Hand-over after the visit to the brand

The customer sells home appliances under its own name and has them made under contract. It wants a robot vacuum with mop pads for families with pets and mixed hard floor and carpet. Volume is 300,000 a year.

**Station.** It already exists. It cradles a round back of at most 176 mm radius, from 30 to 90 mm above the floor.
- Two 20 V contacts, 93 mm apart, 74 mm up.
- Two guide horns, 16 x 8.6 mm, 41 mm apart, with a water nozzle between them, all 52.5 mm up.
- A dust suction mouth on the robot's left flank, 51 mm behind its centre and 71 mm up.

**Needs**
- Passes under furniture 110 mm off the floor, and maps by lidar.
- At most 4.5 kg, since people carry it upstairs.
- 14.4 V battery; 3 hours' cleaning at a mean draw of 30 W.
- Cleans at 0.25 m/s or more and crosses 18 mm door bars.
- 15 kPa sealed suction at full power.
- Leaves no more than 5 mm unswept in a square corner.
- Mops right up to the wall on at least one side.
- Presses each pad down with at least 2 N, yet keeps wet pads off carpet with 12 mm pile.
- Holds 0.2 L of dust and 60 ml of water between station visits.
- Stops at stairs, and notices a frontal touch of 5 N.
- The owner clears hair from the main brush without tools.
- IEC 60335 applies.

**Maker.** A moulder and assembler of small appliances. Its presses take one large shell per shot. The line builds by hand with electric screwdrivers, and nobody on it measures or adjusts.

**Design reasoning**

**What the house and the station ask**

I design for 4 kg, or 39 N. If the tyres grip at 0.75, the robot can push with about 30 N, which I take as the knock its low parts must bear. On an 18 mm bar a 35 mm radius wheel has a lever of √(35² − 17²) = 30.6 mm. With half the weight on each wheel that asks for 19.6 N × 30.6 mm = 0.60 Nm.

**Fitting everything under 110 mm**

1. *Lidar inside.* The scanner is 25.5 mm tall. On top of a 98 mm body it would make 123.5 mm, so it stands behind an open slot in the bumper. The price is a view of about 110°, so the robot must turn to see a whole room.

2. *One air line down the middle.* From front to back come caster and lidar, battery, roller, bin and fan. Dust goes straight from roller to bin and air straight on to the fan. The wheels stand outside this line and the pads behind them. A battery at the back would take the fan's place between the mop drives. In front, its 389 g also weigh on the caster.

**Reaching walls and corners with a round body**

3. *The right pad swings out.* Two 135 mm pads at 136 mm centres leave 1 mm between them, but their outer edge is 40 mm inside the bumper. Pads fixed at the flanks would leave some 80 mm dry in the middle. The right drive therefore swings 51° about a post and puts the pad's edge 3 mm past the bumper. The left pad stays put.

4. *The side brush swings too.* With the bumper on both walls, the corner is 98 mm from the drawn-in spindle and the bristles reach 67 mm, which leaves 31 mm. Bristles of 98 mm would be run over by the right wheel, which touches the floor 93 mm away. A 50° swing brings the spindle within 69 mm.

5. *Both arms give way.* A torsion spring holds each arm's dog against its sector gear, so a knock folds the arm in without turning the gearmotor.

**Crossing bars and carpets**

6. *Wheels on trailing arms.* A fixed wheel would hang in the air while the belly crosses a bar. Each gear case is itself the arm, 60 mm long, and lets the wheel drop 25 mm. A tension spring gives about 8 N at the tyre, and 3 to 4 N at full drop. The bumper's lip is 21 mm up and the belly behind it is a ramp. On a square edge friction alone would fail, since the wheels would need a grip of 30.6/17 = 1.8 and have 0.75. The 3 mm tread blocks therefore run straight across the tyre: the edge falls between two of them, and the upper one lands √(35² − 17²) − √(32² − 17²) = 3.5 mm in on the bar. Two rows set half a pitch apart would run quieter, but each would close the other's gaps.

7. *A floating roller.* The chamber hangs on two arms and rises about 5 mm at the roller, so the bristles follow carpet. A rubber bellows joins it to the fixed bin. Finger latches free the guard, and the roller lifts out.

8. *Lifting pads.* A screw raises a beam by 18.2 mm. A loose pad hangs 2 mm lower than a pressed one, which leaves 16 mm. For mopping the beam dips 2 mm, and a spring presses with 2.1 N, or 2.8 N with the pad's weight.

**Drives: needed against given**

- Wheels: 0.60 Nm on the bar; rated 0.35, peak 1 Nm through 58:1. At the peak the last nylon pinion carries 1/0.0188 = 53 N, or 53/(4.8 × 0.8 × 0.3) = 46 MPa. That is about the yield of damp nylon, so the bridge's 1 A limit must hold the wheel well below its peak. On the bar the tooth sees 28 MPa; its fatigue and the limit are to be worked out before release. Half the robot's weight loads the 688 bearing with about 40 N and the gear teeth add some 25 N, far below its rating.
- Pads: 2.8 N × 47 mm at a friction of 1 is 0.13 Nm; rated 0.18, at the same 58:1.
- Roller: 5 N of brush load × 0.5 × 21 mm = 0.05 Nm; rated 0.06 through 10.6:1.
- Side brush: 0.5 N at 60 mm is 0.03 Nm; rated 0.04 through 33:1.
- Mop swing: dragging a still pad at the same friction of 1 would take 2.8 N × 52 mm = 0.15 Nm. The spring passes only 0.12 Nm outward before it gives, so the pad spins while it swings, which takes far less. The gearmotor is rated at 0.25.
- Lift: under 3 N; rated 8 N.
- Fan: 15 mNm at 50,000 rpm is 79 W from a 100 W motor. The 60 mm impeller's rim runs at 157 m/s, so ρu² is 29.6 kPa and about half of it must become pressure.

**Dust, water and current**

9. The bin's inside is about 0.30 L. Filter, ramp and finger wells leave about 0.25 L. A duct over the left mop drive leads to the station's suction mouth.

10. The tank holds about 1,700 mm² × 42 mm = 71 ml between outlet and overflow. All hoses run behind the boards.

11. The main board stands over the battery bay, with a plug for each module. Leads have slack at every pivot, and one lead serves everything on the deck.

**Materials and making**

At 300,000 a year over 6,000 hours, a set is due every 72 s. One large shell per shot keeps up if its cycle stays below that, so nearly everything is moulded.
- Chassis, deck, bottom cover and fan housing: PC-ABS V0, since they enclose battery and fan. Draft is 0.6° on most walls.
- Bumper, rear wall and lid: PC-ABS. The bumper needs slides for its windows.
- Gear cases: PA6-GF30, which holds bearing seats and pins. All six share one pattern of floor, rim and cover.
- Gears: acetal against nylon, the first two of each train on 2 mm steel pins; motor pinions in hobbed brass.
- Tyres in TPE over the hubs; bellows and roller vanes in pressed EPDM.
- Fan floor: stamped aluminium, which gives the motor's heat to the air.
- Charging plates: stamped, nickelled brass.
- Bought: motors, battery, pump, sensors, filter, bearings, cloths, screws.

**Assembly without adjusting**

1. Build the six gearboxes aside; pins and bearing seats set the centres.
2. Screw the rear wall to the chassis, then lay in brush chamber and bellows.
3. Lay the wheel arms in their saddles, close the housings and hook the springs.
4. Add mop drives, swing motors, side brush arm and caster.
5. Add sensors, pump, tank, fan, duct and lidar table.
6. Fit the main board and plug in the leads.
7. Plug in and screw down the deck, then the bumper.
8. From below: battery, bottom cover, roller, guard, side brush, pads. Last come bin and lid.

One job doesn't suit this line: at 50,000 rpm the impeller must be balanced on its motor. Fan plate, motor and impeller must therefore come in as one balanced unit, whose supplier is still to be found.

For service, lid, bin, pads and caster come off by hand. The battery is behind the bottom cover's screws.

**Against the brief**

- 300,000 a year: not shown yet. The shells' cycle times, with stops and scrap, and the stations needed to drive 102 screws by hand every 72 s (the other two of the 104 come in with the fan unit) are to be worked out with the maker.
- Under 110 mm: met, 98 mm. Mapping with the lidar's 110° view is to be tested.
- Station cradle: met, 175.1 mm at the edges of the charging plates.
- Station contacts, horns, nozzle and suction mouth: met in position; docking to be tested.
- 4.5 kg: 4.0 kg estimated, to be weighed.
- 14.4 V, 3 h at 30 W: not shown. A new pack's nominal 92 Wh/30 W = 3.07 h leaves 2% for its cut-off. There is no reserve for ageing, and full power lasts under an hour. How old a pack has to last 3 h is still to be asked of the buyer. One that is down to 80% would need 90/0.8 = 113 Wh when new, so pack and bay would have to grow.
- 0.25 m/s: met, 0.30 m/s at 82 rpm.
- 18 mm bars: the lip clears by 3 mm, the motor's torque suffices, if the nylon pinion bears it, and the tread hooks a square edge by 3.5 mm. Whether the blocks catch it at speed, and whether the tyres grip well enough to slide nose and caster over, and then the lifted pads, which hang 2 mm below the bar's top as drawn and 4 mm once the plate has its own play, is to be tested, as is the tread's noise on hard floor.
- 15 kPa: to be tested.
- Corner within 5 mm: 2 mm by geometry, with the right front in the corner and the bumper on both walls. How close it steers is to be tested.
- Mopping to the wall: met on the right. On the left 40 mm stays dry, so the robot keeps walls on its right.
- 2 N on each pad: missed. It is 2.8 N with the pad still, but the turning spline's friction takes too much of that when the pad follows a hollow: at 2 N and a friction of 1 the pad takes 0.094 Nm, so the wings, 4 mm out, carry 24 N and, greased at 0.1, hold back 2.4 N where 0.8 N can be spared. By the same sum they hold back 1.2 N for each newton from the floor, so the pad would jam on its way up again, however strong its spring. The second gear leaves no room for wider wings, so the spring and its 2 mm of play must move into the mop plate, under a driver that turns the plate from 35 mm out. Even ungreased, at 0.2, that holds back only 0.094/0.035 × 0.2 = 0.5 N. Still to be worked out are how driver, plate and spring share the 6.5 mm that the full lift leaves between pad and chassis, how the plate hangs on the driver, and how the water gets past it to the cloth. The model that follows doesn't have this change, which holds up its release.
- 12 mm pile: met, 16 mm as drawn and 14 mm once the plate hangs lower by its own 2 mm of play.
- 60 ml of water: met, 71 ml up to the overflow and about 66 ml up to the level sensor, which stops the filling.
- 0.2 L of dust: the bin has room for about 0.25 L, but whether it fills that far before dust blocks the inlet flap is to be tested.
- Stairs: to be tested. Four sensors cover the front. None looks back, so reversing must stay on floor already crossed.
- 5 N frontal touch: two springs of 1.5 N plus 0.5 N of travel leave 1.5 N for friction. A low touch also tilts the bumper against its guides, which adds friction, so this is to be tested, and side touches too. If friction takes more than its 1.5 N, the springs must be weaker.
- Main brush without tools: met. The side brush still needs a screwdriver.
- IEC 60335: to be tested.

design.py (build123d, millimetres) builds the pieces and their assembly, and ends with product, the parts list, where each made piece names the folder of its shop programs. Its other words: bodies: what moves as one, the first standing still; joins: how the copies of a body hold; joints: a tree, each at 0 in the pose drawn; stops: copies that meet at the end of a range; loops: pins that close a linkage; couples: gears, screws, belts and cables; rolls: how it runs on the floor; springs: their two ends; cables: drawn only; order: each copy with the way it comes from, and how far; show: about six seconds of the product at work; along: threaded on before the wire is fixed; bends: pressed aside as the other moves; limbs: a latch, tab or flap that bends as part of its piece; yearly: how many are made in a year; spec: the ratings, loads, sizes and flows of such a product; drives: what moves each axis. Part 1 of 5:

FILE: design.py
"""Round robot vacuum with a V roller, a swinging side brush and two lifting mop pads. +y is forward, +x the robot's right."""

import math
from functools import cache
from typing import NamedTuple

from build123d import *


# ---- Body ----
REAR_R = 174.3
NOSE = (0, 3)  # centre of the front half
NOTCH_Y, NOTCH_ANGLE, NOTCH_X = -7.2, 30, 161  # where the rear half turns in at the sides
HEIGHT = 98
WALL = 2
DRAFT = 0.6
BELLY_Z, BELLY_R, CHIN_R, BELLY_WALL = 12, 146, 166, 2.2
BELLY_RISE, RAMP_R, RAMP_RISE = 0.275, 160, 0.9
FLOOR_Z, FLOOR_TOP = 30.7, 33.7
DECK_Z, DECK_TOP = 86, 88.6
REAR_WALL_Z, REAR_WALL_TOP, REAR_TAB_Z = 28, 90.8, 42
LID_Z, LID_R, CROWN_R, CROWN_Z, LID_EDGE_Z, LID_CENTRE, LID_WALL = 91.1, 158.5, 160, 96, 93, (0, 1.5), 2.6
BROW_Z = 95.9  # the flat sector of the lid ahead of the two creases
GROOVE_PITCH, GROOVE_W, GROOVE_DEPTH = 1.4, 0.9, 0.08
KEY_AT, KEY_ARM, KEY_W, KEY_TOP, KEY_TRAVEL, MIC_R = (0, 88.8), 39, 10.5, 97, 0.3, 30.5
KEY_Z, KEY_PLAY = 84.2, 0.4  # it stands on its switch, with play under the deck
BUMPER_R, BUMPER_Z, BUMPER_TOP, BUMPER_WALL, BUMPER_END_Y = 175.7, 23, 95, 2.7, 5
FLANGE_Z, FLANGE_TOP, FLANGE_R, BUMPER_TRAVEL = 88.8, 90.8, 157, 4
WINDOW_X, WINDOW_Z, WINDOW_TOP = 100.5, 40, 65
LIDAR_SLOT_X, LIDAR_SLOT_Z, LIDAR_SLOT_TOP = 45, 60, 83
EDGE_WINDOW = (12.5, 60, 30, 62)  # y from, y to, z from, z to
BRUSH_NOTCH_ANGLE, BRUSH_NOTCH_TOP = 43, 34
BAND = (-68, 68, 65, 83)  # dark band in the rear wall
DOCK = (-33, 33, 45, 60)  # docking sockets and water port
CONTACT_ANGLE, CONTACT_W, CONTACT_H, CONTACT_T, CONTACT_TAB = 15.5, 26, 12, 0.4, (4, 6)
VENT_X, VENT_PITCH, VENTS, VENT_ROWS = 72, 3.6, 8, ((37, 58), (60, 81))
DUST_PORT = (-60, -43, 58, 84)
BOND_T = 1.3  # bonding flanges of the windows
LABEL = (-56, 56, 75, 110)

# ---- Screws: thread-forming ST2.9 and ST2.2 ----
PRESS = 0.04  # interference of a metal part in a moulded seat
PILOT, CLEAR, SMALL_PILOT, SMALL_CLEAR, BOSS_D = 2.3, 3.3, 1.7, 2.5, 6
WASHER_T = 0.8


def mirrored(*points):
    """Each point on the right, then on the left."""
    return [(side * x, y) for x, y in points for side in (1, -1)]


def polar(r, angle, centre=(0, 0)):
    return centre[0] + r * math.cos(math.radians(angle)), centre[1] + r * math.sin(math.radians(angle))


BELLY_SCREWS = [(-30, 119), (-63, 132), (-110, 95), (92, 83), (137, 83), *mirrored((141, -29.5))]
BELLY_SEAT_Z = 19
BELLY_RIBS = [((-100, 73), (80, 73)), ((-85, 73), (-85, 118)), ((-60, 112), (60, 112)), ((-40, 112), (-40, 140)), ((35, 112), (35, 142))]
TUB_WALL, FRONT_WALLS, REAR_WALLS, BULKHEAD_Y = 3, ((33.5, 40), (56, 73), (107, 146.5), (156, 174)), ((-19, -6), (-153, -117), (-174, -169)), -8
FLOOR_RIBS = [((-62, 112), (-62, 150)), ((-20, 112), (-20, 160)), ((20, 112), (20, 160)), ((62, 112), (62, 150)), ((-62, 145), (62, 145)), ((66, -134), (102, -134)),
              ((-110, -70), (-110, -108)), ((-130, -70), (-130, -109)), ((-110, -80), (-149, -80))]
DECK_SCREWS = [*mirrored((159, -28), (126, 94), (50, 122)), (-29, -147), (21, -149)]
DECK_SEAT_Z = 44
DECK_RIBS = [((56, -134), (100, -134)), ((-108, -74), (-150, -74)), ((-108, -64), (-108, -108)), ((-130, -64), (-130, -106)), ((70, -124), (70, -146))]
LID_RIBS = [((-150, y), (150, y)) for y in (-40, 0, 38)] + [((-130, -68), (130, -68)), ((-90, -120), (90, -120))]
REAR_SCREWS = [polar(165.5, a) for a in (-23, -72, -108, -157)]
LID_MAGNETS, LID_PEGS, MAGNET_Z = mirrored((112, 48), (56, -134)), mirrored((120, -20)), 91.6
KEY_SCREWS, KEY_BOARD_Z = [(0, 108), *mirrored((19, 76))], 79.5
TAB, TAB_POST, TROUGH_X, TROUGH_Y, TROUGH_Z = (60, 89, 115.5), (76.5, 124), 64, (120, 143), 81.4  # bumper guides
END_TAB, END_POST, POST_D, BUMPER_SWAY = (137.5, 18, 37), (146, 26), 5.5, 2.2  # they keep a low knock from cocking the bumper
BUMP_SWITCH, BUMP_SEAT = (72, 101.4), DECK_TOP - 0.6  # a hook of the bumper holds the switch pressed until it is bumped
SWITCH, SWITCH_T, SWITCH_HOLES, SWITCH_PILOT = (12.8, 6.5), 5.8, (3.25, 1.5), 1.4  # Omron D2F
LEVER_PRESSED, LEVER_FREE = 4.6, 6.8  # from the body's middle; it lies flat at 4.1 and changes over at 5.8
ROCKER_AT = (72, 24)


# ---- Gearboxes: three spur stages in a row, the motor's face at z = 0 ----
class Motor(NamedTuple):
    d: float
    length: float
    shaft: float
    boss: float
    pitch: float  # of the two tapped holes in its face
    thread: float

    def holes(self):
        return [(0, self.pitch / 2), (0, -self.pitch / 2)]


FRAME_360, FRAME_370, FAN_MOTOR = Motor(27.7, 32.6, 2.3, 10, 16, 2.5), Motor(24.4, 30.8, 2, 6.4, 17, 3), Motor(44, 17.5, 3, 8, 17, 2.5)
MOTOR_THREAD_L = 3.5


class Train(NamedTuple):
    motor: Motor
    stages: tuple  # module, pinion teeth, wheel teeth
    motor_r: float  # outer radius of the case at the motor
    output_r: float
    screws: tuple

    def axes(self):
        """Distance of each axis from the motor's."""
        steps = [m * (a + b) / 2 for m, a, b in self.stages]
        return [round(sum(steps[:k]), 2) for k in range(4)]

    def length(self):
        return self.axes()[-1]

    def ratio(self):
        return math.prod(b / a for _, a, b in self.stages)


BIG_STAGES = ((0.5, 12, 50), (0.6, 14, 54), (0.8, 13, 47))
SIDE_SCREWS = ((14.5, 11.6), (14.5, -11.6))
WHEEL_TRAIN = Train(FRAME_360, BIG_STAGES, 17, 22.2, ((-11.5, 0), (21.5, 15), (21.5, -15), (82.4, 0)))
MOP_TRAIN = Train(FRAME_370, BIG_STAGES, 15, 22.2, ((-13, 0), (21.5, 15), (21.5, -15), (76, 16), (76, -16)))
BRUSH_TRAIN = Train(FRAME_370, ((0.5, 12, 32), (0.5, 12, 42), (0.6, 12, 42)), 15.5, 15.5, ((-10.5, 0), *SIDE_SCREWS))
ROLLER_TRAIN = Train(FRAME_360, ((0.5, 12, 32), (0.6, 18, 30), (0.6, 16, 38)), 15, 14.2, ((-13, 0), *SIDE_SCREWS))
SHIFT, BACKLASH = 0.3, 0.16  # in modules
CASE_FLOOR, CASE_RIM, CASE_TOP, CASE_WALL = 2, 12.4, 14, 1.6
GEAR_Z, FIRST_TOP, OUTPUT_TOP, SECOND_Z, GEAR_TOP = 2.8, 6.3, 7.6, 8.2, 11.6
PIN_D, PIN_Z, PIN_L, GEAR_BORE = 2, 1, 12, 2.1
PINION_Z, PINION_L, SHAFT_KNURL = 2.4, 5, 0.05  # the shaft's straight knurl stands so much over the pinion's reamed bore
AXLE_D, AXLE_HEX = 8, 6.5
SWING_MODULE, SWING_PINION, SWING_SECTOR, SECTOR_Z, SECTOR_TOP = 0.8, 12, 60, 65.6, 70.4
SWING_CENTRES = SWING_MODULE * (SWING_PINION + SWING_SECTOR) / 2
MICRO_W, MICRO_T, MICRO_L, SWING_SHAFT_L = 12, 10, 31, 6.5  # N20 gearmotor: gearbox 9, can 15, encoder 7 under its cap


class Saver(NamedTuple):
    """A torsion spring that holds an arm's dog against its sector's, so that the arm gives way to a knock"""
    coil_r: float
    turns: int
    z: float  # of its lower leg
    dog_r: float
    angle: float  # at which the two dogs touch

    def dog_angle(self):
        return math.degrees(math.asin(DOG_D / 2 / self.dog_r))

    def leg_angle(self):
        """From where the dogs touch back to where a leg leaves the coil."""
        return math.degrees(math.acos((self.coil_r + (SAVER_WIRE + DOG_D) / 2) / self.dog_r)) - self.dog_angle()

    def leg(self):
        return round(self.dog_r * math.sin(math.radians(self.leg_angle() + self.dog_angle())) + 2.5, 1)

    def wound(self):
        return 360 * self.turns - 2 * self.leg_angle()

    def top(self):
        return self.z + SAVER_PITCH * self.wound() / 360

    def dog(self, way):
        """The sector's dog for way 1, the arm's for -1."""
        return polar(self.dog_r, self.angle + way * self.dog_angle())


SAVER_WIRE, SAVER_PITCH, SAVER_PRELOAD, DOG_D = 1.4, 1.5, 45, 4.4
MOP_SAVER, BRUSH_SAVER = Saver(7.8, 5, 55, 14, 205), Saver(17.7, 3, 57.3, 23.5, -104)

# ---- Drive wheels ----
WHEEL_D, WHEEL_W, WHEEL_Y, RIM_D, TREAD_DEPTH, TREAD_BLOCKS = 70, 22, 4, 56, 3, 14
ARM_X, ARM_Z, WHEEL_GAP, ARM_DROP = 131.3, 46, 0.8, 26
ARM_SLOPE = math.degrees(math.asin((ARM_Z - WHEEL_D / 2) / WHEEL_TRAIN.length()))
ARM_Y = WHEEL_Y + WHEEL_TRAIN.length() * math.cos(math.radians(ARM_SLOPE))
WELL = (104.4, 148, -35, 83.2)  # wheel housing
WELL_TOP, SLEEVE_D, TRUNNION_D, LEVER_L, LEVER_W = 73.8, 32, 8, 36, 7
WELL_SCREWS = [(100.4, -18), (152, -16), (119, 87.2)]
SPRING_X, SPRING_POST_Y, DROP_SEAT = 138, -22, 71


def lever_back(z):
    """Where the arm's lever has its back when the wheel has dropped."""
    lean = math.radians(ARM_DROP / 2)
    return ARM_Y - (z - ARM_Z) * math.tan(lean) - LEVER_W / 2 / math.cos(lean)


DROP_SWITCH = (137.5, lever_back(DROP_SEAT + 4.4) - LEVER_PRESSED)  # the lever presses it in the last 2 mm of the wheel's 25 mm drop
WHEEL_OPENING = (106.4, 146.2, -24, 56.5)

# ---- Caster ----
CASTER_AT, CASTER_D, CASTER_TRAIL, CASTER_ROLL_D, CASTER_ROLL_W = (0, 137), 50, 10.5, 18, 19
STEM_D, STEM_Z, STEM_L, STEM_SEAT, STEM_CLIP_Z = 4, 20.5, 20, 26, 38.2
CLIP_GROOVE, CLIP_T = 3.2, 0.6  # DIN 6799
GRIP_RING = (4.7, 0.45)  # outer and wire; it sinks into the stem's groove, so the caster pulls out for cleaning

# ---- Roller ----
ROLLER_Y, ROLLER_R, ROLLER_X, TUBE_D, TUBE_BORE, VANE_ROOT_R, VANE_TWIST, TUFTS = 42, 21, 80.5, 21, 18, 12, 70, 21
ROLLER_BOX_X, ROLLER_BOX_SLOPE, CHAMBER_END, CHAMBER_EAR = -85.5, 44, 89, 26.7
FLOAT_X, FLOAT_Y, FLOAT_Z, FLOAT_SAG, FLOAT_LIFT = 76, 86, 40, 1.2, 6.5  # it can sink below the floor's level, so its weight presses the bristles down
FLOAT_PIN_D, FLOAT_TAIL, FLOAT_SCREW_X, FORK_TOP = 6, 16, 84.6, 43.2
THROAT, THROAT_TOP, THROAT_Y = (-20, 20, 43, 57), 60.5, 24
GUARD_Z, GUARD_WALL, GUARD_SOLE, GUARD_RIM = 4, 1.6, (-101, 101, -5, 61), (-102.5, 102.5, -7, 68.5)
GUARD_OPENING, LATCH_X, LATCH_Y, LATCH_Z = (-81, 81, 24, 58), 47, (-1.5, 8), 14.5
LUG_Y, FINGER_Y, FINGER_Z = 12.6, 16.9, 6  # the chamber's lugs pass the opening in the chassis, and a finger of each latch reaches forward to them

# ---- Side brush ----
BRUSH_PIVOT, BRUSH_HEADING, BRUSH_BOX_Z, BRUSH_SWING, BRUSH_MESH = (87, 118), -31, 30.5, 50, -25
BRUSH_AT = polar(BRUSH_TRAIN.length(), BRUSH_HEADING, BRUSH_PIVOT)
BRUSH_ARMS, BRUSH_ARM_R, BRUSH_SWEEP, BRISTLE_L, DISH_R, DISH_Z = (172, 297), 43, -22, 24, 47, 14.1
BRUSH_SLEEVE_D, BRUSH_NECK_D, NECK_DRAFT, COLLAR_TOP, BRUSH_SQUARE = 30, 28.4, 0.9, 53.5, 4

# ---- Mops ----
MOP_AT, PAD_D, PAD_T, PAD_CENTRE_D, PLATE_D, MOP_LIFT = (68, -87), 135, 6, 33, 126, 18
MOP_BOX_Z, MOP_SKEW, MOP_SWING, MOP_MESH = 48, 6, 51, -33
MOP_LUG, MOP_TOWER, MOP_GUIDE = (17.5, 31), (63.9, 27.7), 0.52  # from the motor: along the case, outward
SPINDLE_Z, SPINDLE_SHOULDER, SPINDLE_TOP, JOURNAL_D = 6, 39, 73.2, 4
SPLINE_D, WING_T, WING_R = 6.6, 2, 4.8  # two greased wings drive the pad, and slide while they carry its torque
BEAM_Z, BEAM_TOP, BEAM_STOP, LIFT_STROKE = 66.8, 70.8, 73.6, MOP_LIFT + 0.2
MOP_DIP = 2  # for mopping the beam goes so much lower, which frees the pad to follow a hollow in the floor
GUIDE_D, GUIDE_Z, GUIDE_L, GUIDE_SLEEVE = 3, 48, 40, 16
MOP_BEARING = (12, 18, 4)  # 6701
MOP_POST_D, FIXED_POST_TOP = 8, 51

# ---- Air, water, electrics ----
BIN_WELL, BIN, BIN_WALL, BIN_TOP, FILTER = (-47.5, 47.5, -58, 9), (-46.2, 46.2, -55.8, 8), 1.4, 92, (-40, 40, 46, 87)
FILTER_LIP, HOOD_FLANGE, HOOD_FACE, BIN_PLAY = (1.2, 0.6), (-44, 44, 42, 91), -58, 0.15  # the lip's width and thickness
BIN_LATCH, BIN_MAGNET, BIN_SENSOR = (-30, -18, 81), (40.4, 2.2), (52, 2.2)  # the latch: y from, y to, height of its barb
FAN_AT, FAN_Z, VOLUTE_TOP, FAN_INLET, IMPELLER_D, BLADES, BLADE_ANGLE = (0, -106), 54, 69.5, 32, 60, 9, 41
SPIRAL = (31.5, 43, -5, -315)  # radius at the tongue and at the outlet, and their angles
FAN_FEET, VOLUTE_SCREWS, INLET_X = [(39, -72), (-39, -74), (0, -149)], [polar(40.6, 165, FAN_AT), polar(38, 240, FAN_AT), polar(52.4, 17, FAN_AT)], 36
DUCT, DUCT_Z, DUCT_SCREWS = (-62, -41), 56, [(-120, -66.5), (-140, -66.5)]
DUCT_MOUTH, DUCT_FACE = (-47.5, -11.5, 48.3, 85.3), -48.4
TANK_CORNER, TANK_R, TANK_TOP, TANK_SCREWS = (-42, -111), 161.5, 83.8, [(-56, -138), (-88, -122)]
TANK_BARBS, DRAIN, LEVEL_SENSOR = [(-123, 38), (-138, 75), (-130, 80)], (-13, -157), (-56, 77)  # outlet, inlet and overflow, which is the vent too
PUMP_AT, PUMP_BARBS, PUMP_REACH, NOZZLES = (39, -146), [(140, 41), (35, 51.6), (140, 51.6)], 11.5, [(80, -129), (-30, -106)]  # barbs: angle, height
BAY, BAY_TOP, BATTERY = (-68.5, 68.5, 72, 113), 62.4, (128, 35, 44)
BOARD_Z, BOARD_T, BOARD_SCREWS = 67.4, 1.6, mirrored((62, 77), (62, 107))
BOARD = [(-82, 34), (82, 34), (82, 90), (68.5, 90), (68.5, 113), (-82, 113)]  # notched round the brush's sector
PLUGS = {  # series, pins, x, y, angle; XT30, VH and GH are entered from the side
    "battery": ("XT30", 2, -74, 98.5, 90), "thermistors": ("ZH", 2, -72, 83, 90), "fan": ("VH", 4, 41, 42.6, 0), "charge": ("PH", 4, 7, 50.5, 0), "pump": ("ZH", 2, -4, 50.5, 0),
    "dock receiver": ("ZH", 3, -13, 50.5, 0), "bin": ("ZH", 3, 45, 56, 0), "water level": ("ZH", 3, 37, 56, 0), "deck": ("ZH", 11, -46, 63.75, 90),
    "roller": ("XH", 2, -75, 50, 0), "left mop": ("PH", 2, -65, 50.5, 0), "left lift": ("ZH", 6, -54, 50.5, 0),
    "right mop": ("PH", 2, 27, 50.5, 0), "right lift": ("ZH", 6, 56, 50.5, 0), "mop swing": ("ZH", 6, 68.2, 50.5, 0),
    "left wheel": ("PH", 6, -77.5, 63, 90), "left drop": ("ZH", 2, -78, 74.5, 90), "left cliff": ("ZH", 3, -78, 82, 90),
    "right wheel": ("PH", 6, 77.5, 63, 90), "right drop": ("ZH", 2, 78, 74.5, 90), "right cliff": ("ZH", 3, 78, 82, 90),
    "edge": ("ZH", 4, 72, 83, 90), "brush swing": ("ZH", 6, 64, 96, 90), "side brush": ("ZH", 2, 35.3, 108.5, 0), "front right cliff": ("ZH", 3, 52, 108.5, 0), "carpet": ("ZH", 3, 42, 108.5, 0),
    "speaker": ("ZH", 2, -73, 108.5, 0), "front left cliff": ("ZH", 3, -54.5, 108.5, 0), "camera": ("ZH", 4, -45, 108.5, 0), "lidar": ("ZH", 4, -35, 108.5, 0), "antenna": ("U.FL", 2, 29.5, 107.5, 0),
}
# All that is on the deck plugs into the key board, so that one lead joins the deck to the main board
KEY_PLUGS = {"main board": ("GH", 11, 16, 57.4, 0), "power switch": ("GH", 2, 27.6, 66, 90), "right bump": ("GH", 2, 27.6, 86, 90), "left bump": ("GH", 2, -27.6, 86, -90)}
MODULE_AT, MODULE = (0, 92), (30, 22, 3)
LIDAR_AT, CARRIER_Z, CARRIER_SCREWS, CAMERA_SCREWS = (0, 141), 54, mirrored((36, 128)), mirrored((25, 156))
LIDAR_SCREWS = [polar(13, a, LIDAR_AT) for a in (10, 170, 270)]
SPEAKER_AT = (-92, 114)
CLIFF_R, CLIFF_ANGLES, CLIFF = 158, (12, 73.3, 106.7, 168), (8, 24)
CARPET_AT, CARPET_D = (50, 132), 12
EDGE_SENSOR = [(151, 16), (163.5, 16), (157.5, 49), (151, 49)]
EDGE_TOP, EDGE_KEEPER, PUMP_L = 68, (158.8, 30), 34
ANTENNA = (115, 129, 62, 72)  # angles and heights on the front wall
BATTERY_LEAD, BATTERY_SOCKET = (-95, 91), (7, 12, 8, 24.6)  # its length, width, height and level

SIDE, REAR, FRONT = Plane.YZ, Plane.XZ, Plane((0, 0, 0), x_dir=(-1, 0, 0), z_dir=(0, 1, 0))


# ---- Sketches ----
def disc(d, *centres):
    return Sketch([Face(Wire.make_circle(d / 2, Plane((*c, 0)))) for c in centres or [(0, 0)]])


def poly(points, r=0):
    face = Face(Wire.make_polygon([(x, y, 0) for x, y in points]))
    face = face if face.normal_at().Z > 0 else Face(Wire.make_polygon([(x, y, 0) for x, y in reversed(points)]))
    return face.fillet_2d(r, face.vertices()) if r else face


def rect(x0, x1, y0, y1, r=0, grow=0):
    (x0, x1), (y0, y1) = sorted((x0, x1)), sorted((y0, y1))
    return poly([(x0 - grow, y0 - grow), (x1 + grow, y0 - grow), (x1 + grow, y1 + grow), (x0 - grow, y1 + grow)], r)


def oblong(w, h, at=(0, 0), angle=0, r=0):
    return Pos(*at) * Rot(Z=angle) * rect(-w / 2, w / 2, -h / 2, h / 2, r)


def hexagon(af, at=(0, 0), angle=0):
    return poly([polar(af / math.sqrt(3), angle + 60 * k, at) for k in range(6)])


def outline(*steps):
    """A closed outline: a point is reached by a line, a pair of points by an arc through the first."""
    edges, here = [], steps[0]
    for step in (*steps[1:], steps[0]):
        curved = isinstance(step[0], tuple)
        there = step[1] if curved else step
        if math.dist(here, there) > 1e-6:
            edges.append(Edge.make_three_point_arc(here, *step) if curved else Edge.make_line(here, there))
        here = there
    return Face(Wire(edges))


def hull(a, ra, b, rb):
    """Two circles and the tangents between them."""
    way = math.degrees(math.atan2(b[1] - a[1], b[0] - a[0]))
    off = math.degrees(math.acos((ra - rb) / math.dist(a, b)))
    return outline(polar(ra, way + off, a), (polar(ra, way + 180, a), polar(ra, way - off, a)), polar(rb, way - off, b), (polar(rb, way, b), polar(rb, way + off, b)))


def ribs(width, *lines):
    return [oblong(math.dist(a, b), width, ((a[0] + b[0]) / 2, (a[1] + b[1]) / 2), math.degrees(math.atan2(b[1] - a[1], b[0] - a[0]))) for a, b in lines]


def wedge(r, a0, a1, centre=(0, 0)):
    return outline(centre, polar(r, a0, centre), (polar(r, (a0 + a1) / 2, centre), polar(r, a1, centre)))


def arc_slot(r, a0, a1, w, centre):
    ends, mid = [polar(r, a, centre) for a in (a0, a1)], (a0 + a1) / 2
    return outline(polar(r + w / 2, a0, centre), (polar(r + w / 2, mid, centre), polar(r + w / 2, a1, centre)), (polar(w / 2, a1 + 90, ends[1]), polar(r - w / 2, a1, centre)),
                   (polar(r - w / 2, mid, centre), polar(r - w / 2, a0, centre)), (polar(w / 2, a0 - 90, ends[0]), polar(r + w / 2, a0, centre)))


def faces_of(sketch):
    return [f for s in sketch for f in faces_of(s)] if isinstance(sketch, (list, tuple)) else list(sketch.faces())


def both_sides(sketch):
    return [g for f in faces_of(sketch) for g in (f, f.mirror(Plane.YZ))]


def rounded_at(sketch, r, *points):
    face = faces_of(sketch)[0]
    return face.fillet_2d(r, [face.vertices().sort_by_distance((*p, 0))[0] for p in points])


def involute(module, count, shift, phase=0):
    """A spur gear of 20 degrees with a tooth at the angle phase."""
    pressure, pitch_r = math.radians(20), module * count / 2
    base_r, tip_r, root_r = pitch_r * math.cos(pressure), pitch_r + module * (1 + shift), pitch_r - module * (1.25 - shift)
    roll = lambda a: math.tan(a) - a
    half = lambda r: math.degrees((math.pi / 2 + 2 * shift * math.tan(pressure) - BACKLASH / 2) / count + roll(pressure) - roll(math.acos(min(base_r / r, 1))))
    foot_r = base_r if base_r > root_r + 0.1 else root_r
    mid_r, steps = 0.55 * foot_r + 0.45 * tip_r, []
    for k in range(count):
        at = lambda r, side, a=phase + 360 * k / count: polar(r, a + side * half(r))
        steps += [at(root_r, -1), at(foot_r, -1), (at(mid_r, -1), at(tip_r, -1)), at(tip_r, 1), (at(mid_r, 1), at(foot_r, 1)), at(root_r, 1)]
    return outline(*steps)


# ---- Features ----
def prism(sketch, z0, z1, draft=0.0, on=Plane.XY):
    """The sketch drawn from z0 to z1 over the plane, narrowing on its way by the draft."""
    solids = []
    for face in faces_of(sketch):
        solid = Solid.extrude(Pos(Z=z0) * face, (0, 0, z1 - z0))
        if draft:
            walls = [f for f in solid.faces() if abs(f.normal_at().Z) < 0.5]
            solid = solid.draft(walls, Plane((0, 0, z0), z_dir=(0, 0, z1 - z0)), draft)
        solids.append(on.location * solid)
    return solids[0] if len(solids) == 1 else solids


def lathe(profile, centre=(0, 0), a0=0, a1=360):
    """A profile of radius and height, revolved about an upright axis."""
    return Pos(*centre) * Rot(Z=a0) * Solid.revolve(Plane.XZ.location * outline(*profile), a1 - a0, Axis.Z)


def blend(low, z0, high, z1):
    return Solid.make_loft([(Pos(Z=z) * faces_of(s)[0]).outer_wire() for s, z in ((low, z0), (high, z1))], ruled=True)


def pad(sketch, z0, z1, draft=0.0, on=Plane.XY):
    add(prism(sketch, z0, z1, draft, on))


def pocket(sketch, z0, z1, draft=0.0, on=Plane.XY):
    add(prism(sketch, z0, z1, draft, on), mode=Mode.SUBTRACT)


def seat(sketch, floor, mouth):
    """A socket that grips over its last 3 mm and is drafted from there to its mouth."""
    grip = floor + math.copysign(3, mouth - floor)
    pocket(sketch, floor, grip)
    pocket(sketch, grip, mouth, -DRAFT)


def bosses(places, z0, z1, d=BOSS_D, pilot=PILOT, depth=10):
    """Screw bosses from z0 to z1, with a pilot hole and its lead-in at the z1 end."""
    way = math.copysign(1, z1 - z0)
    pad(disc(d, *places), z0, z1, DRAFT)
    hole = [(0, z1), (pilot / 2 + 0.3, z1), (pilot / 2, z1 - way * 0.5), (pilot / 2, z1 - way * depth), (0, z1 - way * depth)]
    add([lathe(hole, p) for p in places], mode=Mode.SUBTRACT)


def floor_posts(places, top, d=7):
    """Tall bosses on the chassis floor, cored from below."""
    bosses(places, FLOOR_TOP, top, d)
    pocket(disc(d - 3.2, *places), FLOOR_Z, top - 11.5, DRAFT)


def grooved(r0, z0, r1, z1):
    """A straight profile from one radius to another, with fine V grooves."""
    z = lambda r: z0 + (z1 - z0) * (r - r0) / (r1 - r0)
    radii = [r0 + GROOVE_PITCH * (k + 0.7) for k in range(int((r1 - r0) / GROOVE_PITCH) - 1)]
    return [(r0, z0), *((r + s * GROOVE_W / 2, z(r + s * GROOVE_W / 2) - GROOVE_DEPTH * (s == 0)) for r in radii for s in (-1, 0, 1)), (r1, z1)]


# ---- Where the gearboxes lie ----
def wheel_frame(side):
    return Plane((side * ARM_X, ARM_Y, ARM_Z), x_dir=(0, *polar(-1, ARM_SLOPE)), z_dir=(side, 0, 0)).location


def mop_frame(side):
    heading = -90 - side * MOP_SKEW
    return Plane((*polar(-MOP_TRAIN.length(), heading, (side * MOP_AT[0], MOP_AT[1])), MOP_BOX_Z), x_dir=(*polar(1, heading), 0), z_dir=(0, 0, -1)).location


def on_mop(side, point):
    """Where a point of a mop case, given along it and outward, lies in plan."""
    return tuple((mop_frame(side) * Pos(point[0], -side * point[1])).position)[:2]


BRUSH_FRAME = Plane((*BRUSH_PIVOT, BRUSH_BOX_Z), x_dir=(*polar(1, BRUSH_HEADING), 0), z_dir=(0, 0, -1)).location
ROLLER_MOTOR = polar(-ROLLER_TRAIN.length(), -ROLLER_BOX_SLOPE, (ROLLER_Y, ROLLER_R))
ROLLER_FRAME = Plane((ROLLER_BOX_X, *ROLLER_MOTOR), x_dir=(0, *polar(1, -ROLLER_BOX_SLOPE)), z_dir=(-1, 0, 0)).location
MOP_PIVOT = on_mop(1, MOP_LUG)
GUIDE_AT = (MOP_TRAIN.length() + MOP_GUIDE * (MOP_TOWER[0] - MOP_TRAIN.length()), MOP_GUIDE * MOP_TOWER[1])
BEAM_L = math.dist(MOP_TOWER, (MOP_TRAIN.length(), 0))
SWING_MOTORS = [(polar(SWING_CENTRES, MOP_MESH, MOP_PIVOT), MOP_MESH), (polar(SWING_CENTRES, BRUSH_MESH, BRUSH_PIVOT), BRUSH_MESH)]
CLIFFS = [(polar(CLIFF_R, a, NOSE), a) for a in CLIFF_ANGLES]
LEVER_TIP = polar(LEVER_L, 90 - ARM_DROP / 2, (ARM_Y, ARM_Z))


# ---- Shells ----
@cache
def rear_half(inset):
    """Plan of the rear half, whose corners turn in to the side notches."""
    y = lambda x: NOTCH_Y + (REAR_R - x) * math.tan(math.radians(NOTCH_ANGLE)) - inset / math.cos(math.radians(NOTCH_ANGLE))
    half = disc(2 * (REAR_R - inset)) & poly([(-200, -200), (200, -200), (200, y(200)), (150, y(150)), (-150, y(150)), (-200, y(200))])
    return rounded_at(half, 6 - inset, *mirrored((REAR_R, NOTCH_Y)))


def side_notches():
    return both_sides(rect(NOTCH_X - 0.8, 180, -10, 11))


@cache
def floor_plan():
    return (disc(2 * CHIN_R, NOSE) - side_notches()) + rear_half(3)


def lid_plan(inset):
    return rounded_at(rear_half(inset) + disc(2 * (LID_R - inset), NOSE), 8 + inset, *mirrored((LID_R - inset, 2 - inset)))


def y_plan(grow):
    """The three arms of the key."""
    half, steps = KEY_W / 2 + grow, []
    for a in (30, 150, 270):
        tip = polar(KEY_ARM - KEY_W / 2, a, KEY_AT)
        steps += [polar(half / math.sin(math.radians(60)), a - 60, KEY_AT), polar(half, a - 90, tip), (polar(half, a, tip), polar(half, a + 90, tip))]
    return rounded_at(outline(*steps), 9 - grow, *steps[::3])


def lid_top(drop, band):
    """All that lies under the lid's crown and its sloping band."""
    half_way = (CROWN_R / 2, HEIGHT - (HEIGHT - CROWN_Z) / 4 - drop)
    return lathe([(0, 80), (0, HEIGHT - drop), (half_way, (CROWN_R, CROWN_Z - drop)), *[(r, z - drop) for r, z in band], (band[-1][0], 80)], LID_CENTRE, 90, 450)


def brow(z, back):
    """The sunken sector between the creases, which run on from the key's forward arms."""
    apex = (0, KEY_AT[1] - (KEY_W / 2 + back) / math.cos(math.radians(30)))
    sector = lambda y: poly([(0, y), polar(125, 30, (0, y)), (0, 260), polar(125, 150, (0, y))])
    return blend(sector(apex[1]), z, sector(apex[1] - 4), z + 3)


def lift_hoods(grow):
    """Plans of the two hoods in the deck, into which the lift beams rise"""
    swung = lambda at: polar(math.dist(at, MOP_PIVOT), math.degrees(math.atan2(at[1] - MOP_PIVOT[1], at[0] - MOP_PIVOT[0])) + MOP_SWING, MOP_PIVOT)
    tower = on_mop(1, MOP_TOWER)
    way = poly([MOP_AT, polar(MOP_REACH + 2, MOP_ANGLE + MOP_SWING / 3, MOP_PIVOT), polar(MOP_REACH + 2, MOP_ANGLE + 2 * MOP_SWING / 3, MOP_PIVOT), swung(MOP_AT), polar(2, 135, swung(tower))])
    return [Face(way.outer_wire().offset_2d(7.2 + grow)), hull((-MOP_AT[0], MOP_AT[1]), 7.2 + grow, on_mop(-1, MOP_TOWER), 5.4 + grow)]


def lid_room(wall):
    return (prism(lid_plan(0.8 * wall), LID_Z - 1, HEIGHT, 1) & lid_top(wall, [(REAR_R + 2.5, LID_EDGE_Z)])) - brow(BROW_Z - wall, 1.3 + wall / 2)


@cache
def make_lid():
    with BuildPart() as lid:
        pad(lid_plan(0), LID_Z, HEIGHT + 1, 1)
        add(lid_top(0, grooved(CROWN_R, CROWN_Z, REAR_R + 2.5, LID_EDGE_Z)[1:]), mode=Mode.INTERSECT)
        add([brow(BROW_Z, 1.3), lid_room(LID_WALL)], mode=Mode.SUBTRACT)
        pocket(y_plan(0.9), LID_Z, HEIGHT)
        pocket(disc(8, *BUMPER_POSTS), LID_Z, BROW_Z - 1.4)  # over the screws of the bumper and its switches
        pocket(disc(5, *mirrored(BUMP_SCREW)), LID_Z, BROW_Z - 0.5)
        pocket(y_plan(3.1), BROW_Z + 2.4, BROW_Z + 0.2, 40)
        add([s & lid_top(1, [(REAR_R, LID_EDGE_Z)]) for s in prism([rib - rect(*BIN, grow=10) - lift_hoods(2.5) for rib in ribs(1.5, *LID_RIBS)], HEIGHT, LID_Z + 0.5, DRAFT)])
        add(prism(lift_hoods(2.5)[0], LID_Z, HEIGHT) & lid_top(1.7, [(REAR_R + 2.5, LID_EDGE_Z)]), mode=Mode.SUBTRACT)  # over the deck's hood
        pad(disc(8.6, *LID_MAGNETS), MAGNET_Z + 4, MAGNET_Z, 1)  # magnet seats
        pocket(disc(6.1, *LID_MAGNETS), MAGNET_Z, MAGNET_Z + 3)
        pad(disc(4, *LID_PEGS), CROWN_Z, DECK_Z + 0.3, 1)  # locating pegs
    return lid.part


@cache
def make_y_key():
    with BuildPart() as key:
        pad(y_plan(0.1), KEY_Z, KEY_TOP - 0.5, DRAFT)
        pad(y_plan(-0.1), KEY_TOP - 0.5, KEY_TOP, 40)
        pad(y_plan(1.6), KEY_Z, DECK_Z - KEY_PLAY)  # flange under the deck
        pocket(y_plan(-1.3), KEY_Z, KEY_TOP - 1.5, DRAFT)
        pad(disc(3.4, KEY_AT), KEY_TOP - 1.5, KEY_Z, DRAFT)  # stem on the switch
        feet = [polar(20, a, KEY_AT) for a in (30, 150, 270)]  # they land on the board and take a heavy hand
        pad(ribs(1.3, *((KEY_AT, at) for at in feet)), KEY_TOP - 1.5, KEY_Z + 1, DRAFT)
        pad(disc(3.2, *feet), KEY_TOP - 1.5, KEY_BOARD_Z + BOARD_T + 0.6, DRAFT)
        pocket(disc(1.3, *[polar(MIC_R, a, KEY_AT) for a in (30, 150, 270)]), KEY_TOP, KEY_TOP - 1.5)
    return key.part


def bumper_plan(inset):
    half = disc(2 * (BUMPER_R - inset), NOSE) & rect(-200, 200, BUMPER_END_Y + inset, 200)
    return rounded_at(half, 5.5 - inset, *mirrored((BUMPER_R, BUMPER_END_Y)))


def front_opening():
    return rect(-WINDOW_X, WINDOW_X, WINDOW_Z, WINDOW_TOP, 1.5) + rect(-LIDAR_SLOT_X, LIDAR_SLOT_X, LIDAR_SLOT_Z, LIDAR_SLOT_TOP, 1.5)


def bumper_room(inset):
    return prism(bumper_plan(inset), BUMPER_Z, FLANGE_Z, DRAFT)


def brush_notch():
    plane = Plane((*NOSE, 0), x_dir=(*polar(1, BRUSH_NOTCH_ANGLE + 90), 0), z_dir=(*polar(1, BRUSH_NOTCH_ANGLE), 0))
    return prism(poly([(-45, BUMPER_Z - 6), (45, BUMPER_Z - 6), (31, BRUSH_NOTCH_TOP), (-31, BRUSH_NOTCH_TOP)], 3), 160, 180, on=plane)


def bumper_end_relief():
    return prism(poly([(-170.2, 4), (170.2, 4), (150, 15.7), (-150, 15.7)]), BUMPER_TOP, FLANGE_Z - 3.5, 1)


def guide_slot():
    """Its flanks centre the bumper on the post, and turn a push from the side into travel to the back"""
    way = poly([(0, 0), *((side * BUMPER_SWAY, y) for side, y in ((1, BUMPER_SWAY), (1, BUMPER_TRAVEL), (-1, BUMPER_TRAVEL), (-1, BUMPER_SWAY)))])
    return Face(way.outer_wire().offset_2d(POST_D / 2 + 0.03))


@cache
def make_bumper():
    x0, x1, y0 = TAB
    rim_r, lever_y, clear_x = BUMPER_R - 2.7, BUMP_SWITCH[1] - LEVER_PRESSED, BUMP_SWITCH[0] + SWITCH[0] / 2 + BUMPER_SWAY + 0.8
    hook = poly([(x1, y0 + 4), (clear_x, y0 + 4), (clear_x, lever_y), (clear_x - 9, lever_y), (clear_x - 9, lever_y - 3.6), (x1, lever_y - 3.6)], 0.8)
    with BuildPart() as bumper:
        pad(bumper_plan(0), BUMPER_Z, BUMPER_TOP, DRAFT)
        add(bumper_room(BUMPER_WALL), mode=Mode.SUBTRACT)
        flange = lathe([(0, BUMPER_TOP), (0, FLANGE_TOP), *grooved(FLANGE_R + 1, FLANGE_TOP, rim_r + 0.6, FLANGE_TOP), (rim_r + 0.6, BUMPER_TOP)], NOSE, -90, 270)
        add(prism(bumper_plan(2.7), BUMPER_TOP, FLANGE_TOP - 1, 1) & flange, mode=Mode.SUBTRACT)
        pocket(disc(2 * FLANGE_R, NOSE) - both_sides([rect(x0, x1, y0, 170, 3), rect(END_TAB[0], 170, *END_TAB[1:], 3)]), FLANGE_Z, FLANGE_TOP)  # leaves four guide tabs
        pad(both_sides(hook), FLANGE_Z, FLANGE_TOP)
        pocket(rect(-NOTCH_X - 2, NOTCH_X + 2, 0, 9), BUMPER_Z, FLANGE_Z)
        pocket([Pos(*at) * guide_slot() for at in BUMPER_POSTS], FLANGE_Z, FLANGE_TOP)
        pad(both_sides(rect(TROUGH_X - 3, TROUGH_X + 3, TROUGH_Y[1] - 2.6, TROUGH_Y[1])), FLANGE_Z, TROUGH_Z + 0.6, DRAFT)  # spring fingers
        pocket(front_opening(), 120, 180, on=FRONT)
        pocket(rect(*EDGE_WINDOW, 1.5), 155, 180, on=SIDE)
        add([brush_notch(), bumper_end_relief()], mode=Mode.SUBTRACT)
    return bumper.part


def bumper_strip(a0, a1):
    """The lip under the bumper's edge."""
    inner = BUMPER_R - BUMPER_WALL - 0.1
    with BuildPart() as strip:
        add(lathe([(170.4, BUMPER_Z - 2), (BUMPER_R - 1, BUMPER_Z - 2), (BUMPER_R, BUMPER_Z - 0.8), (BUMPER_R, BUMPER_Z), (inner, BUMPER_Z), (inner, BUMPER_Z + 2), (inner - 1.3, BUMPER_Z + 2),
                   (inner - 1.3, BUMPER_Z - 0.3), (170.4, BUMPER_Z - 0.3)], NOSE, a0, a1))
    return strip.part


@cache
def make_long_strip():
    return bumper_strip(BRUSH_NOTCH_ANGLE + 13.5, 177.4)


@cache
def make_short_strip():
    return bumper_strip(2.6, BRUSH_NOTCH_ANGLE - 13.5)


def drum(r, z, slope, centre=(0, 0), seam=90):
    """All within a wall of radius r at height z that leans in by slope."""
    lean = math.tan(math.radians(slope))
    return lathe([(0, 20), (r + lean * (z - 20), 20), (r + lean * (z - 100), 100), (0, 100)], centre, seam, seam + 360)


def bumper_drum(inset):
    return drum(BUMPER_R - inset, BUMPER_Z, DRAFT, NOSE, -90)


def pane_plan(grow):
    return rect(-WINDOW_X, WINDOW_X, WINDOW_Z, WINDOW_TOP, 1.5, grow) - rect(-LIDAR_SLOT_X, LIDAR_SLOT_X, LIDAR_SLOT_Z, 99, 1.5)


@cache
def make_front_window():
    with BuildPart() as pane:
        add(prism(pane_plan(-0.1), 120, 180, on=FRONT) & bumper_drum(0.4))
        add(prism(pane_plan(2), 120, 180, on=FRONT) & bumper_drum(BUMPER_WALL))  # bonding flange
        add(bumper_drum(BUMPER_WALL + BOND_T), mode=Mode.SUBTRACT)
    return pane.part


REAR_WALL_R, REAR_INNER_R = REAR_R + 0.3, REAR_R - 2.3


def vent_slots():
    return [rect(VENT_X + k * VENT_PITCH, VENT_X + k * VENT_PITCH + 2.2, *row) for k in range(VENTS) for row in VENT_ROWS]


@cache
def make_rear_wall():
    with BuildPart() as wall:
        pad(rear_half(-0.3), REAR_WALL_Z + 1.5, REAR_WALL_TOP, DRAFT)
        pad(rear_half(-0.3), REAR_WALL_Z + 1.5, REAR_WALL_Z, 35)
        pocket(rear_half(2.3), REAR_TAB_Z, REAR_WALL_TOP, -DRAFT)
        pocket(rear_half(2.3), REAR_TAB_Z, REAR_WALL_Z, -DRAFT)
        pocket(rect(-NOTCH_X, NOTCH_X, -20, 20), REAR_WALL_Z, REAR_WALL_TOP, -DRAFT)
        tabs = [oblong(11.6, 9, polar(167, a), a, 1) for a in (math.degrees(math.atan2(y, x)) for x, y in REAR_SCREWS)]
        pad(tabs, REAR_TAB_Z - 1, REAR_TAB_Z + 1)
        gusset = lambda v: blend(oblong(9.4, 1.3, (168, v)), REAR_TAB_Z + 1, oblong(1.2, 1, (172.6, v)), REAR_TAB_Z + 15)
        add([Rot(Z=math.degrees(math.atan2(y, x))) * gusset(v) for x, y in REAR_SCREWS for v in (3.7, -3.7)])
        pocket(disc(CLEAR, *REAR_SCREWS), REAR_TAB_Z - 1, REAR_TAB_Z + 1)
        pocket([rect(*BAND, 3), rect(*DOCK, 3), *vent_slots()], 130, 180, on=REAR)
        pocket(rect(*DUST_PORT, 2), -155, -180, on=SIDE)
    return wall.part


def rear_drum(inset):
    return drum(REAR_WALL_R - inset, REAR_WALL_Z + 1.5, DRAFT)


def rear_room(inset):
    return drum(REAR_INNER_R - inset, REAR_TAB_Z, -DRAFT)


CONTACT_Z, CONTACT_R = (BAND[2] + BAND[3]) / 2, REAR_R - 0.1


def contact_plane(side):
    return Plane((*polar(CONTACT_R, -90 + side * CONTACT_ANGLE), CONTACT_Z), x_dir=(*polar(1, side * CONTACT_ANGLE), 0), z_dir=(*polar(1, -90 + side * CONTACT_ANGLE), 0))


@cache
def make_rear_band():
    with BuildPart() as band:
        add(prism(rect(*BAND, 3, -0.1), 130, 180, on=REAR) & rear_drum(0.1))
        add(prism(rect(*BAND, 3, 2), 130, 180, on=REAR) & rear_room(0))
        for side in (1, -1):
            pad(oblong(CONTACT_W, CONTACT_H - 2), 0, -1.5, on=contact_plane(side))
        add(rear_room(BOND_T), mode=Mode.SUBTRACT)
        xs = [side * (polar(CONTACT_R - 2, CONTACT_ANGLE)[1]) for side in (1, -1)]
        pocket([oblong(CONTACT_TAB[0] + 2.4, 1.6, (x, CONTACT_Z + up * (CONTACT_H / 2 + 0.5))) for x in xs for up in (1, -1)], 150, 180, on=REAR)
    return band.part


@cache
def make_charging_plate():
    w, reach = CONTACT_TAB
    r, y = CONTACT_T, CONTACT_H / 2
    with BuildPart() as plate:
        pad(oblong(CONTACT_W, CONTACT_H, r=1.5), 0, CONTACT_T)
        for up in (1, -1):
            at = lambda radius, a: (up * (y + radius * math.sin(math.radians(a))), -r + radius * math.cos(math.radians(a)))
            tab = outline(at(r, 0), (at(r, 45), at(r, 90)), (up * (y + r), -reach), (up * (y + 2 * r), -reach), at(2 * r, 90), (at(2 * r, 45), at(2 * r, 0)))
            pad(tab, -w / 2, w / 2, on=SIDE)
    return plate.part


DOCK_Z = (DOCK[2] + DOCK[3]) / 2


def dock_sockets(grow):
    return [oblong(17 + 2 * grow, 9.6 + 2 * grow, (side * 20.5, DOCK_Z), r=1.5 + grow) for side in (1, -1)]


@cache
def make_dock_block():
    with BuildPart() as block:
        add(prism(rect(*DOCK, 3, -0.1), 130, 180, on=REAR) & rear_drum(0))
        add(prism(rect(*DOCK, 3, 1.8), 130, 180, on=REAR) & rear_room(0))
        add(rear_room(BOND_T), mode=Mode.SUBTRACT)
        add([s & rear_room(0.5) for s in prism([*dock_sockets(1.5), disc(13.6, (0, DOCK_Z))], 174, 161, 1, REAR)])
        pocket([*dock_sockets(0.1), disc(10.8, (0, DOCK_Z))], 176, 162.6, 1, REAR)
        pocket(disc(6, (0, DOCK_Z)), 160, 165, on=REAR)
    return block.part


def belly_plan(inset):
    """The front half and two flaps beside the wheels, cut back round the pads."""
    plan = disc(2 * (CHIN_R - inset), NOSE) & rect(-200, 200, -36 + inset, 200)
    return plan - faces_of(disc(PAD_D + 5 + 2 * inset, MOP_AT)) - faces_of(disc(PAD_D + 5 + 2 * inset, (-MOP_AT[0], MOP_AT[1])))


def belly_z(r):
    """Height of the underside at a radius from the nose's centre."""
    return BELLY_Z + BELLY_RISE * max(r - BELLY_R, 0) + (RAMP_RISE - BELLY_RISE) * max(r - RAMP_R, 0)


def belly_seat(at):
    """The top of a screw's seat, high enough to sink its head."""
    return round(BELLY_SEAT_Z + max(belly_z(math.dist(at, NOSE) + 3) - DISH_Z, 0), 1)


def belly_body(inset):
    """All that lies within the bottom cover's skin, less the dish round the side brush."""
    bowl = lathe([(0, BELLY_Z + inset), *((r - back * inset, belly_z(r) + inset) for r, back in ((BELLY_R, 0), (RAMP_R, 0.4), (175, 0.4))), (175, 40), (0, 40)], NOSE, -90, 270)
    dish = lathe([(0, 5), (DISH_R + 8 + inset / 2, 5), (DISH_R + 8 + inset / 2, BELLY_Z + inset - 4), (DISH_R - 4.6 + inset / 2, DISH_Z + inset), (0, DISH_Z + inset)], BRUSH_AT, 30, 390)
    return (prism(belly_plan(inset), FLOOR_Z, BELLY_Z - 1, 1) & bowl) - dish


def brush_cutout():
    return outline((64, 139), (84, 119), (104, 110), polar(9, 160, BRUSH_AT), (polar(9, 210, BRUSH_AT), polar(9, 260, BRUSH_AT)), polar(16.4, 300, BRUSH_AT), (polar(16.4, 320, BRUSH_AT), polar(16.4, 340, BRUSH_AT)),
                   (160, 88), (160, 170), (79, 170), (76, 148))


def brush_step():
    """The sunken skin under the brush arm's pivot."""
    return poly([(61.5, 137.5), (82.5, 116.5), (103, 107.5), (109, 107), (93, 132), (72, 141), (64, 141)])


def rim_slits():
    return [oblong(5, 1.2, polar(CHIN_R - 1, a + way * 2.4, NOSE), a) for a in CLIFF_ANGLES for way in (1, -1)]


@cache
def make_bottom_cover():
    x0, x1, y0, y1 = WHEEL_OPENING
    with BuildPart() as cover:
        add(belly_body(0))
        add(belly_body(BELLY_WALL), mode=Mode.SUBTRACT)
        pad(both_sides(rect(x0 - 2.2, x0, -25, 42)), BELLY_Z + 1, FLOOR_Z, DRAFT)  # walls between wheels and roller
        pad([oblong(1.6, 30, (side * (BATTERY[0] / 2 + 1.1), (BAY[2] + BAY[3]) / 2)) for side in (1, -1)], BELLY_Z + 1, BELLY_Z + 8, 1)  # battery ribs
        pad(ribs(1.3, *BELLY_RIBS), BELLY_Z + 1, BELLY_Z + 6, DRAFT)
        for at in BELLY_SCREWS:
            add(prism(disc(9.4, at), BELLY_Z, belly_seat(at), 1) & belly_body(0.4))
            pocket(disc(6.4, at), BELLY_Z - 1, belly_seat(at) - BELLY_WALL, 1)
            pocket(disc(CLEAR, at), BELLY_Z, belly_seat(at))
        wheel = rounded_at(poly([(x0, -45), (ARM_X + 1.5, -45), (ARM_X + 1.5, y0), (x1, y0), (x1, y1), (x0, y1)]), 4, (x1, y0), (x1, y1), (x0, y1))
        roller = rect(GUARD_RIM[0] - 1.4, GUARD_RIM[1] + 1.4, GUARD_RIM[2] - 3.5, GUARD_RIM[3] + 2, 3)
        pocket([*both_sides(wheel), roller, brush_cutout(), disc(CASTER_D + 2, CASTER_AT), disc(CARPET_D + 0.6, CARPET_AT)], BELLY_Z - 1, FLOOR_Z)
        pocket([oblong(CLIFF[0] + 0.6, CLIFF[1] + 0.6, p, a, 1.3) for p, a in CLIFFS], BELLY_Z, BELLY_Z + 10.5)
        pocket(side_notches(), FLOOR_Z, BUMPER_Z - 2.6)
        pocket(rect(*LABEL, 2), BELLY_Z, BELLY_Z + 0.3)
        pocket(rim_slits(), FLOOR_Z, BUMPER_Z)  # a snap tab beside each cliff sensor, and the window of its catch
        pocket([oblong(1, 6, polar(CHIN_R - 1.8, a, NOSE), a) for a in CLIFF_ANGLES], BELLY_Z, belly_z(CHIN_R - 1.3) + 0.4)
        pad(brush_step(), DISH_Z, DISH_Z + WALL)
    return cover.part


def lead_ways():
    """Holes in the chassis floor, wide enough for the leads' plugs."""
    return [disc(7.2, CARPET_AT), *(oblong(5, 8, p, a, 2) for p, a in CLIFFS), oblong(11, 14, BATTERY_LEAD, r=3)]


def chamber_opening():
    return poly([(-101, 6), (-73, 6), (-73, 12.2), (94, 12.2), (94, 70), (FLOAT_X + 2, 70), (FLOAT_X + 2, 92), (FLOAT_X - 2, 92), (FLOAT_X - 2, 70),
                 (-FLOAT_X + 2, 70), (-FLOAT_X + 2, 92), (-FLOAT_X - 2, 92), (-FLOAT_X - 2, 74), (-101, 74)])


def latch_way():
    return rect(BIN_WELL[1] - 1, BIN_WELL[1] + 7, BIN_LATCH[0] - 1.5, BIN_LATCH[1] + 1.5)


def micro_socket(at, angle, wall):
    return oblong(MICRO_T + 2 * wall, MICRO_W + 2 * wall, at, angle, 0.5 + wall)


MOP_REACH = math.dist(MOP_AT, MOP_PIVOT)
MOP_ANGLE = math.degrees(math.atan2(MOP_AT[1] - MOP_PIVOT[1], MOP_AT[0] - MOP_PIVOT[0]))
MOP_HUB_D, CASE_BOTTOM = MOP_BEARING[1] + 3.2, MOP_BOX_Z - CASE_RIM
BRUSH_STOP = polar(BRUSH_TRAIN.motor_r + 1.92, BRUSH_HEADING - 90, polar(30, BRUSH_HEADING, BRUSH_PIVOT))


def mop_slot():
    """The way of the right spindle as it swings out; its inner end is the arm's stop."""
    return arc_slot(MOP_REACH, MOP_ANGLE + 0.66, MOP_ANGLE + MOP_SWING, MOP_HUB_D + 1.2, MOP_PIVOT)
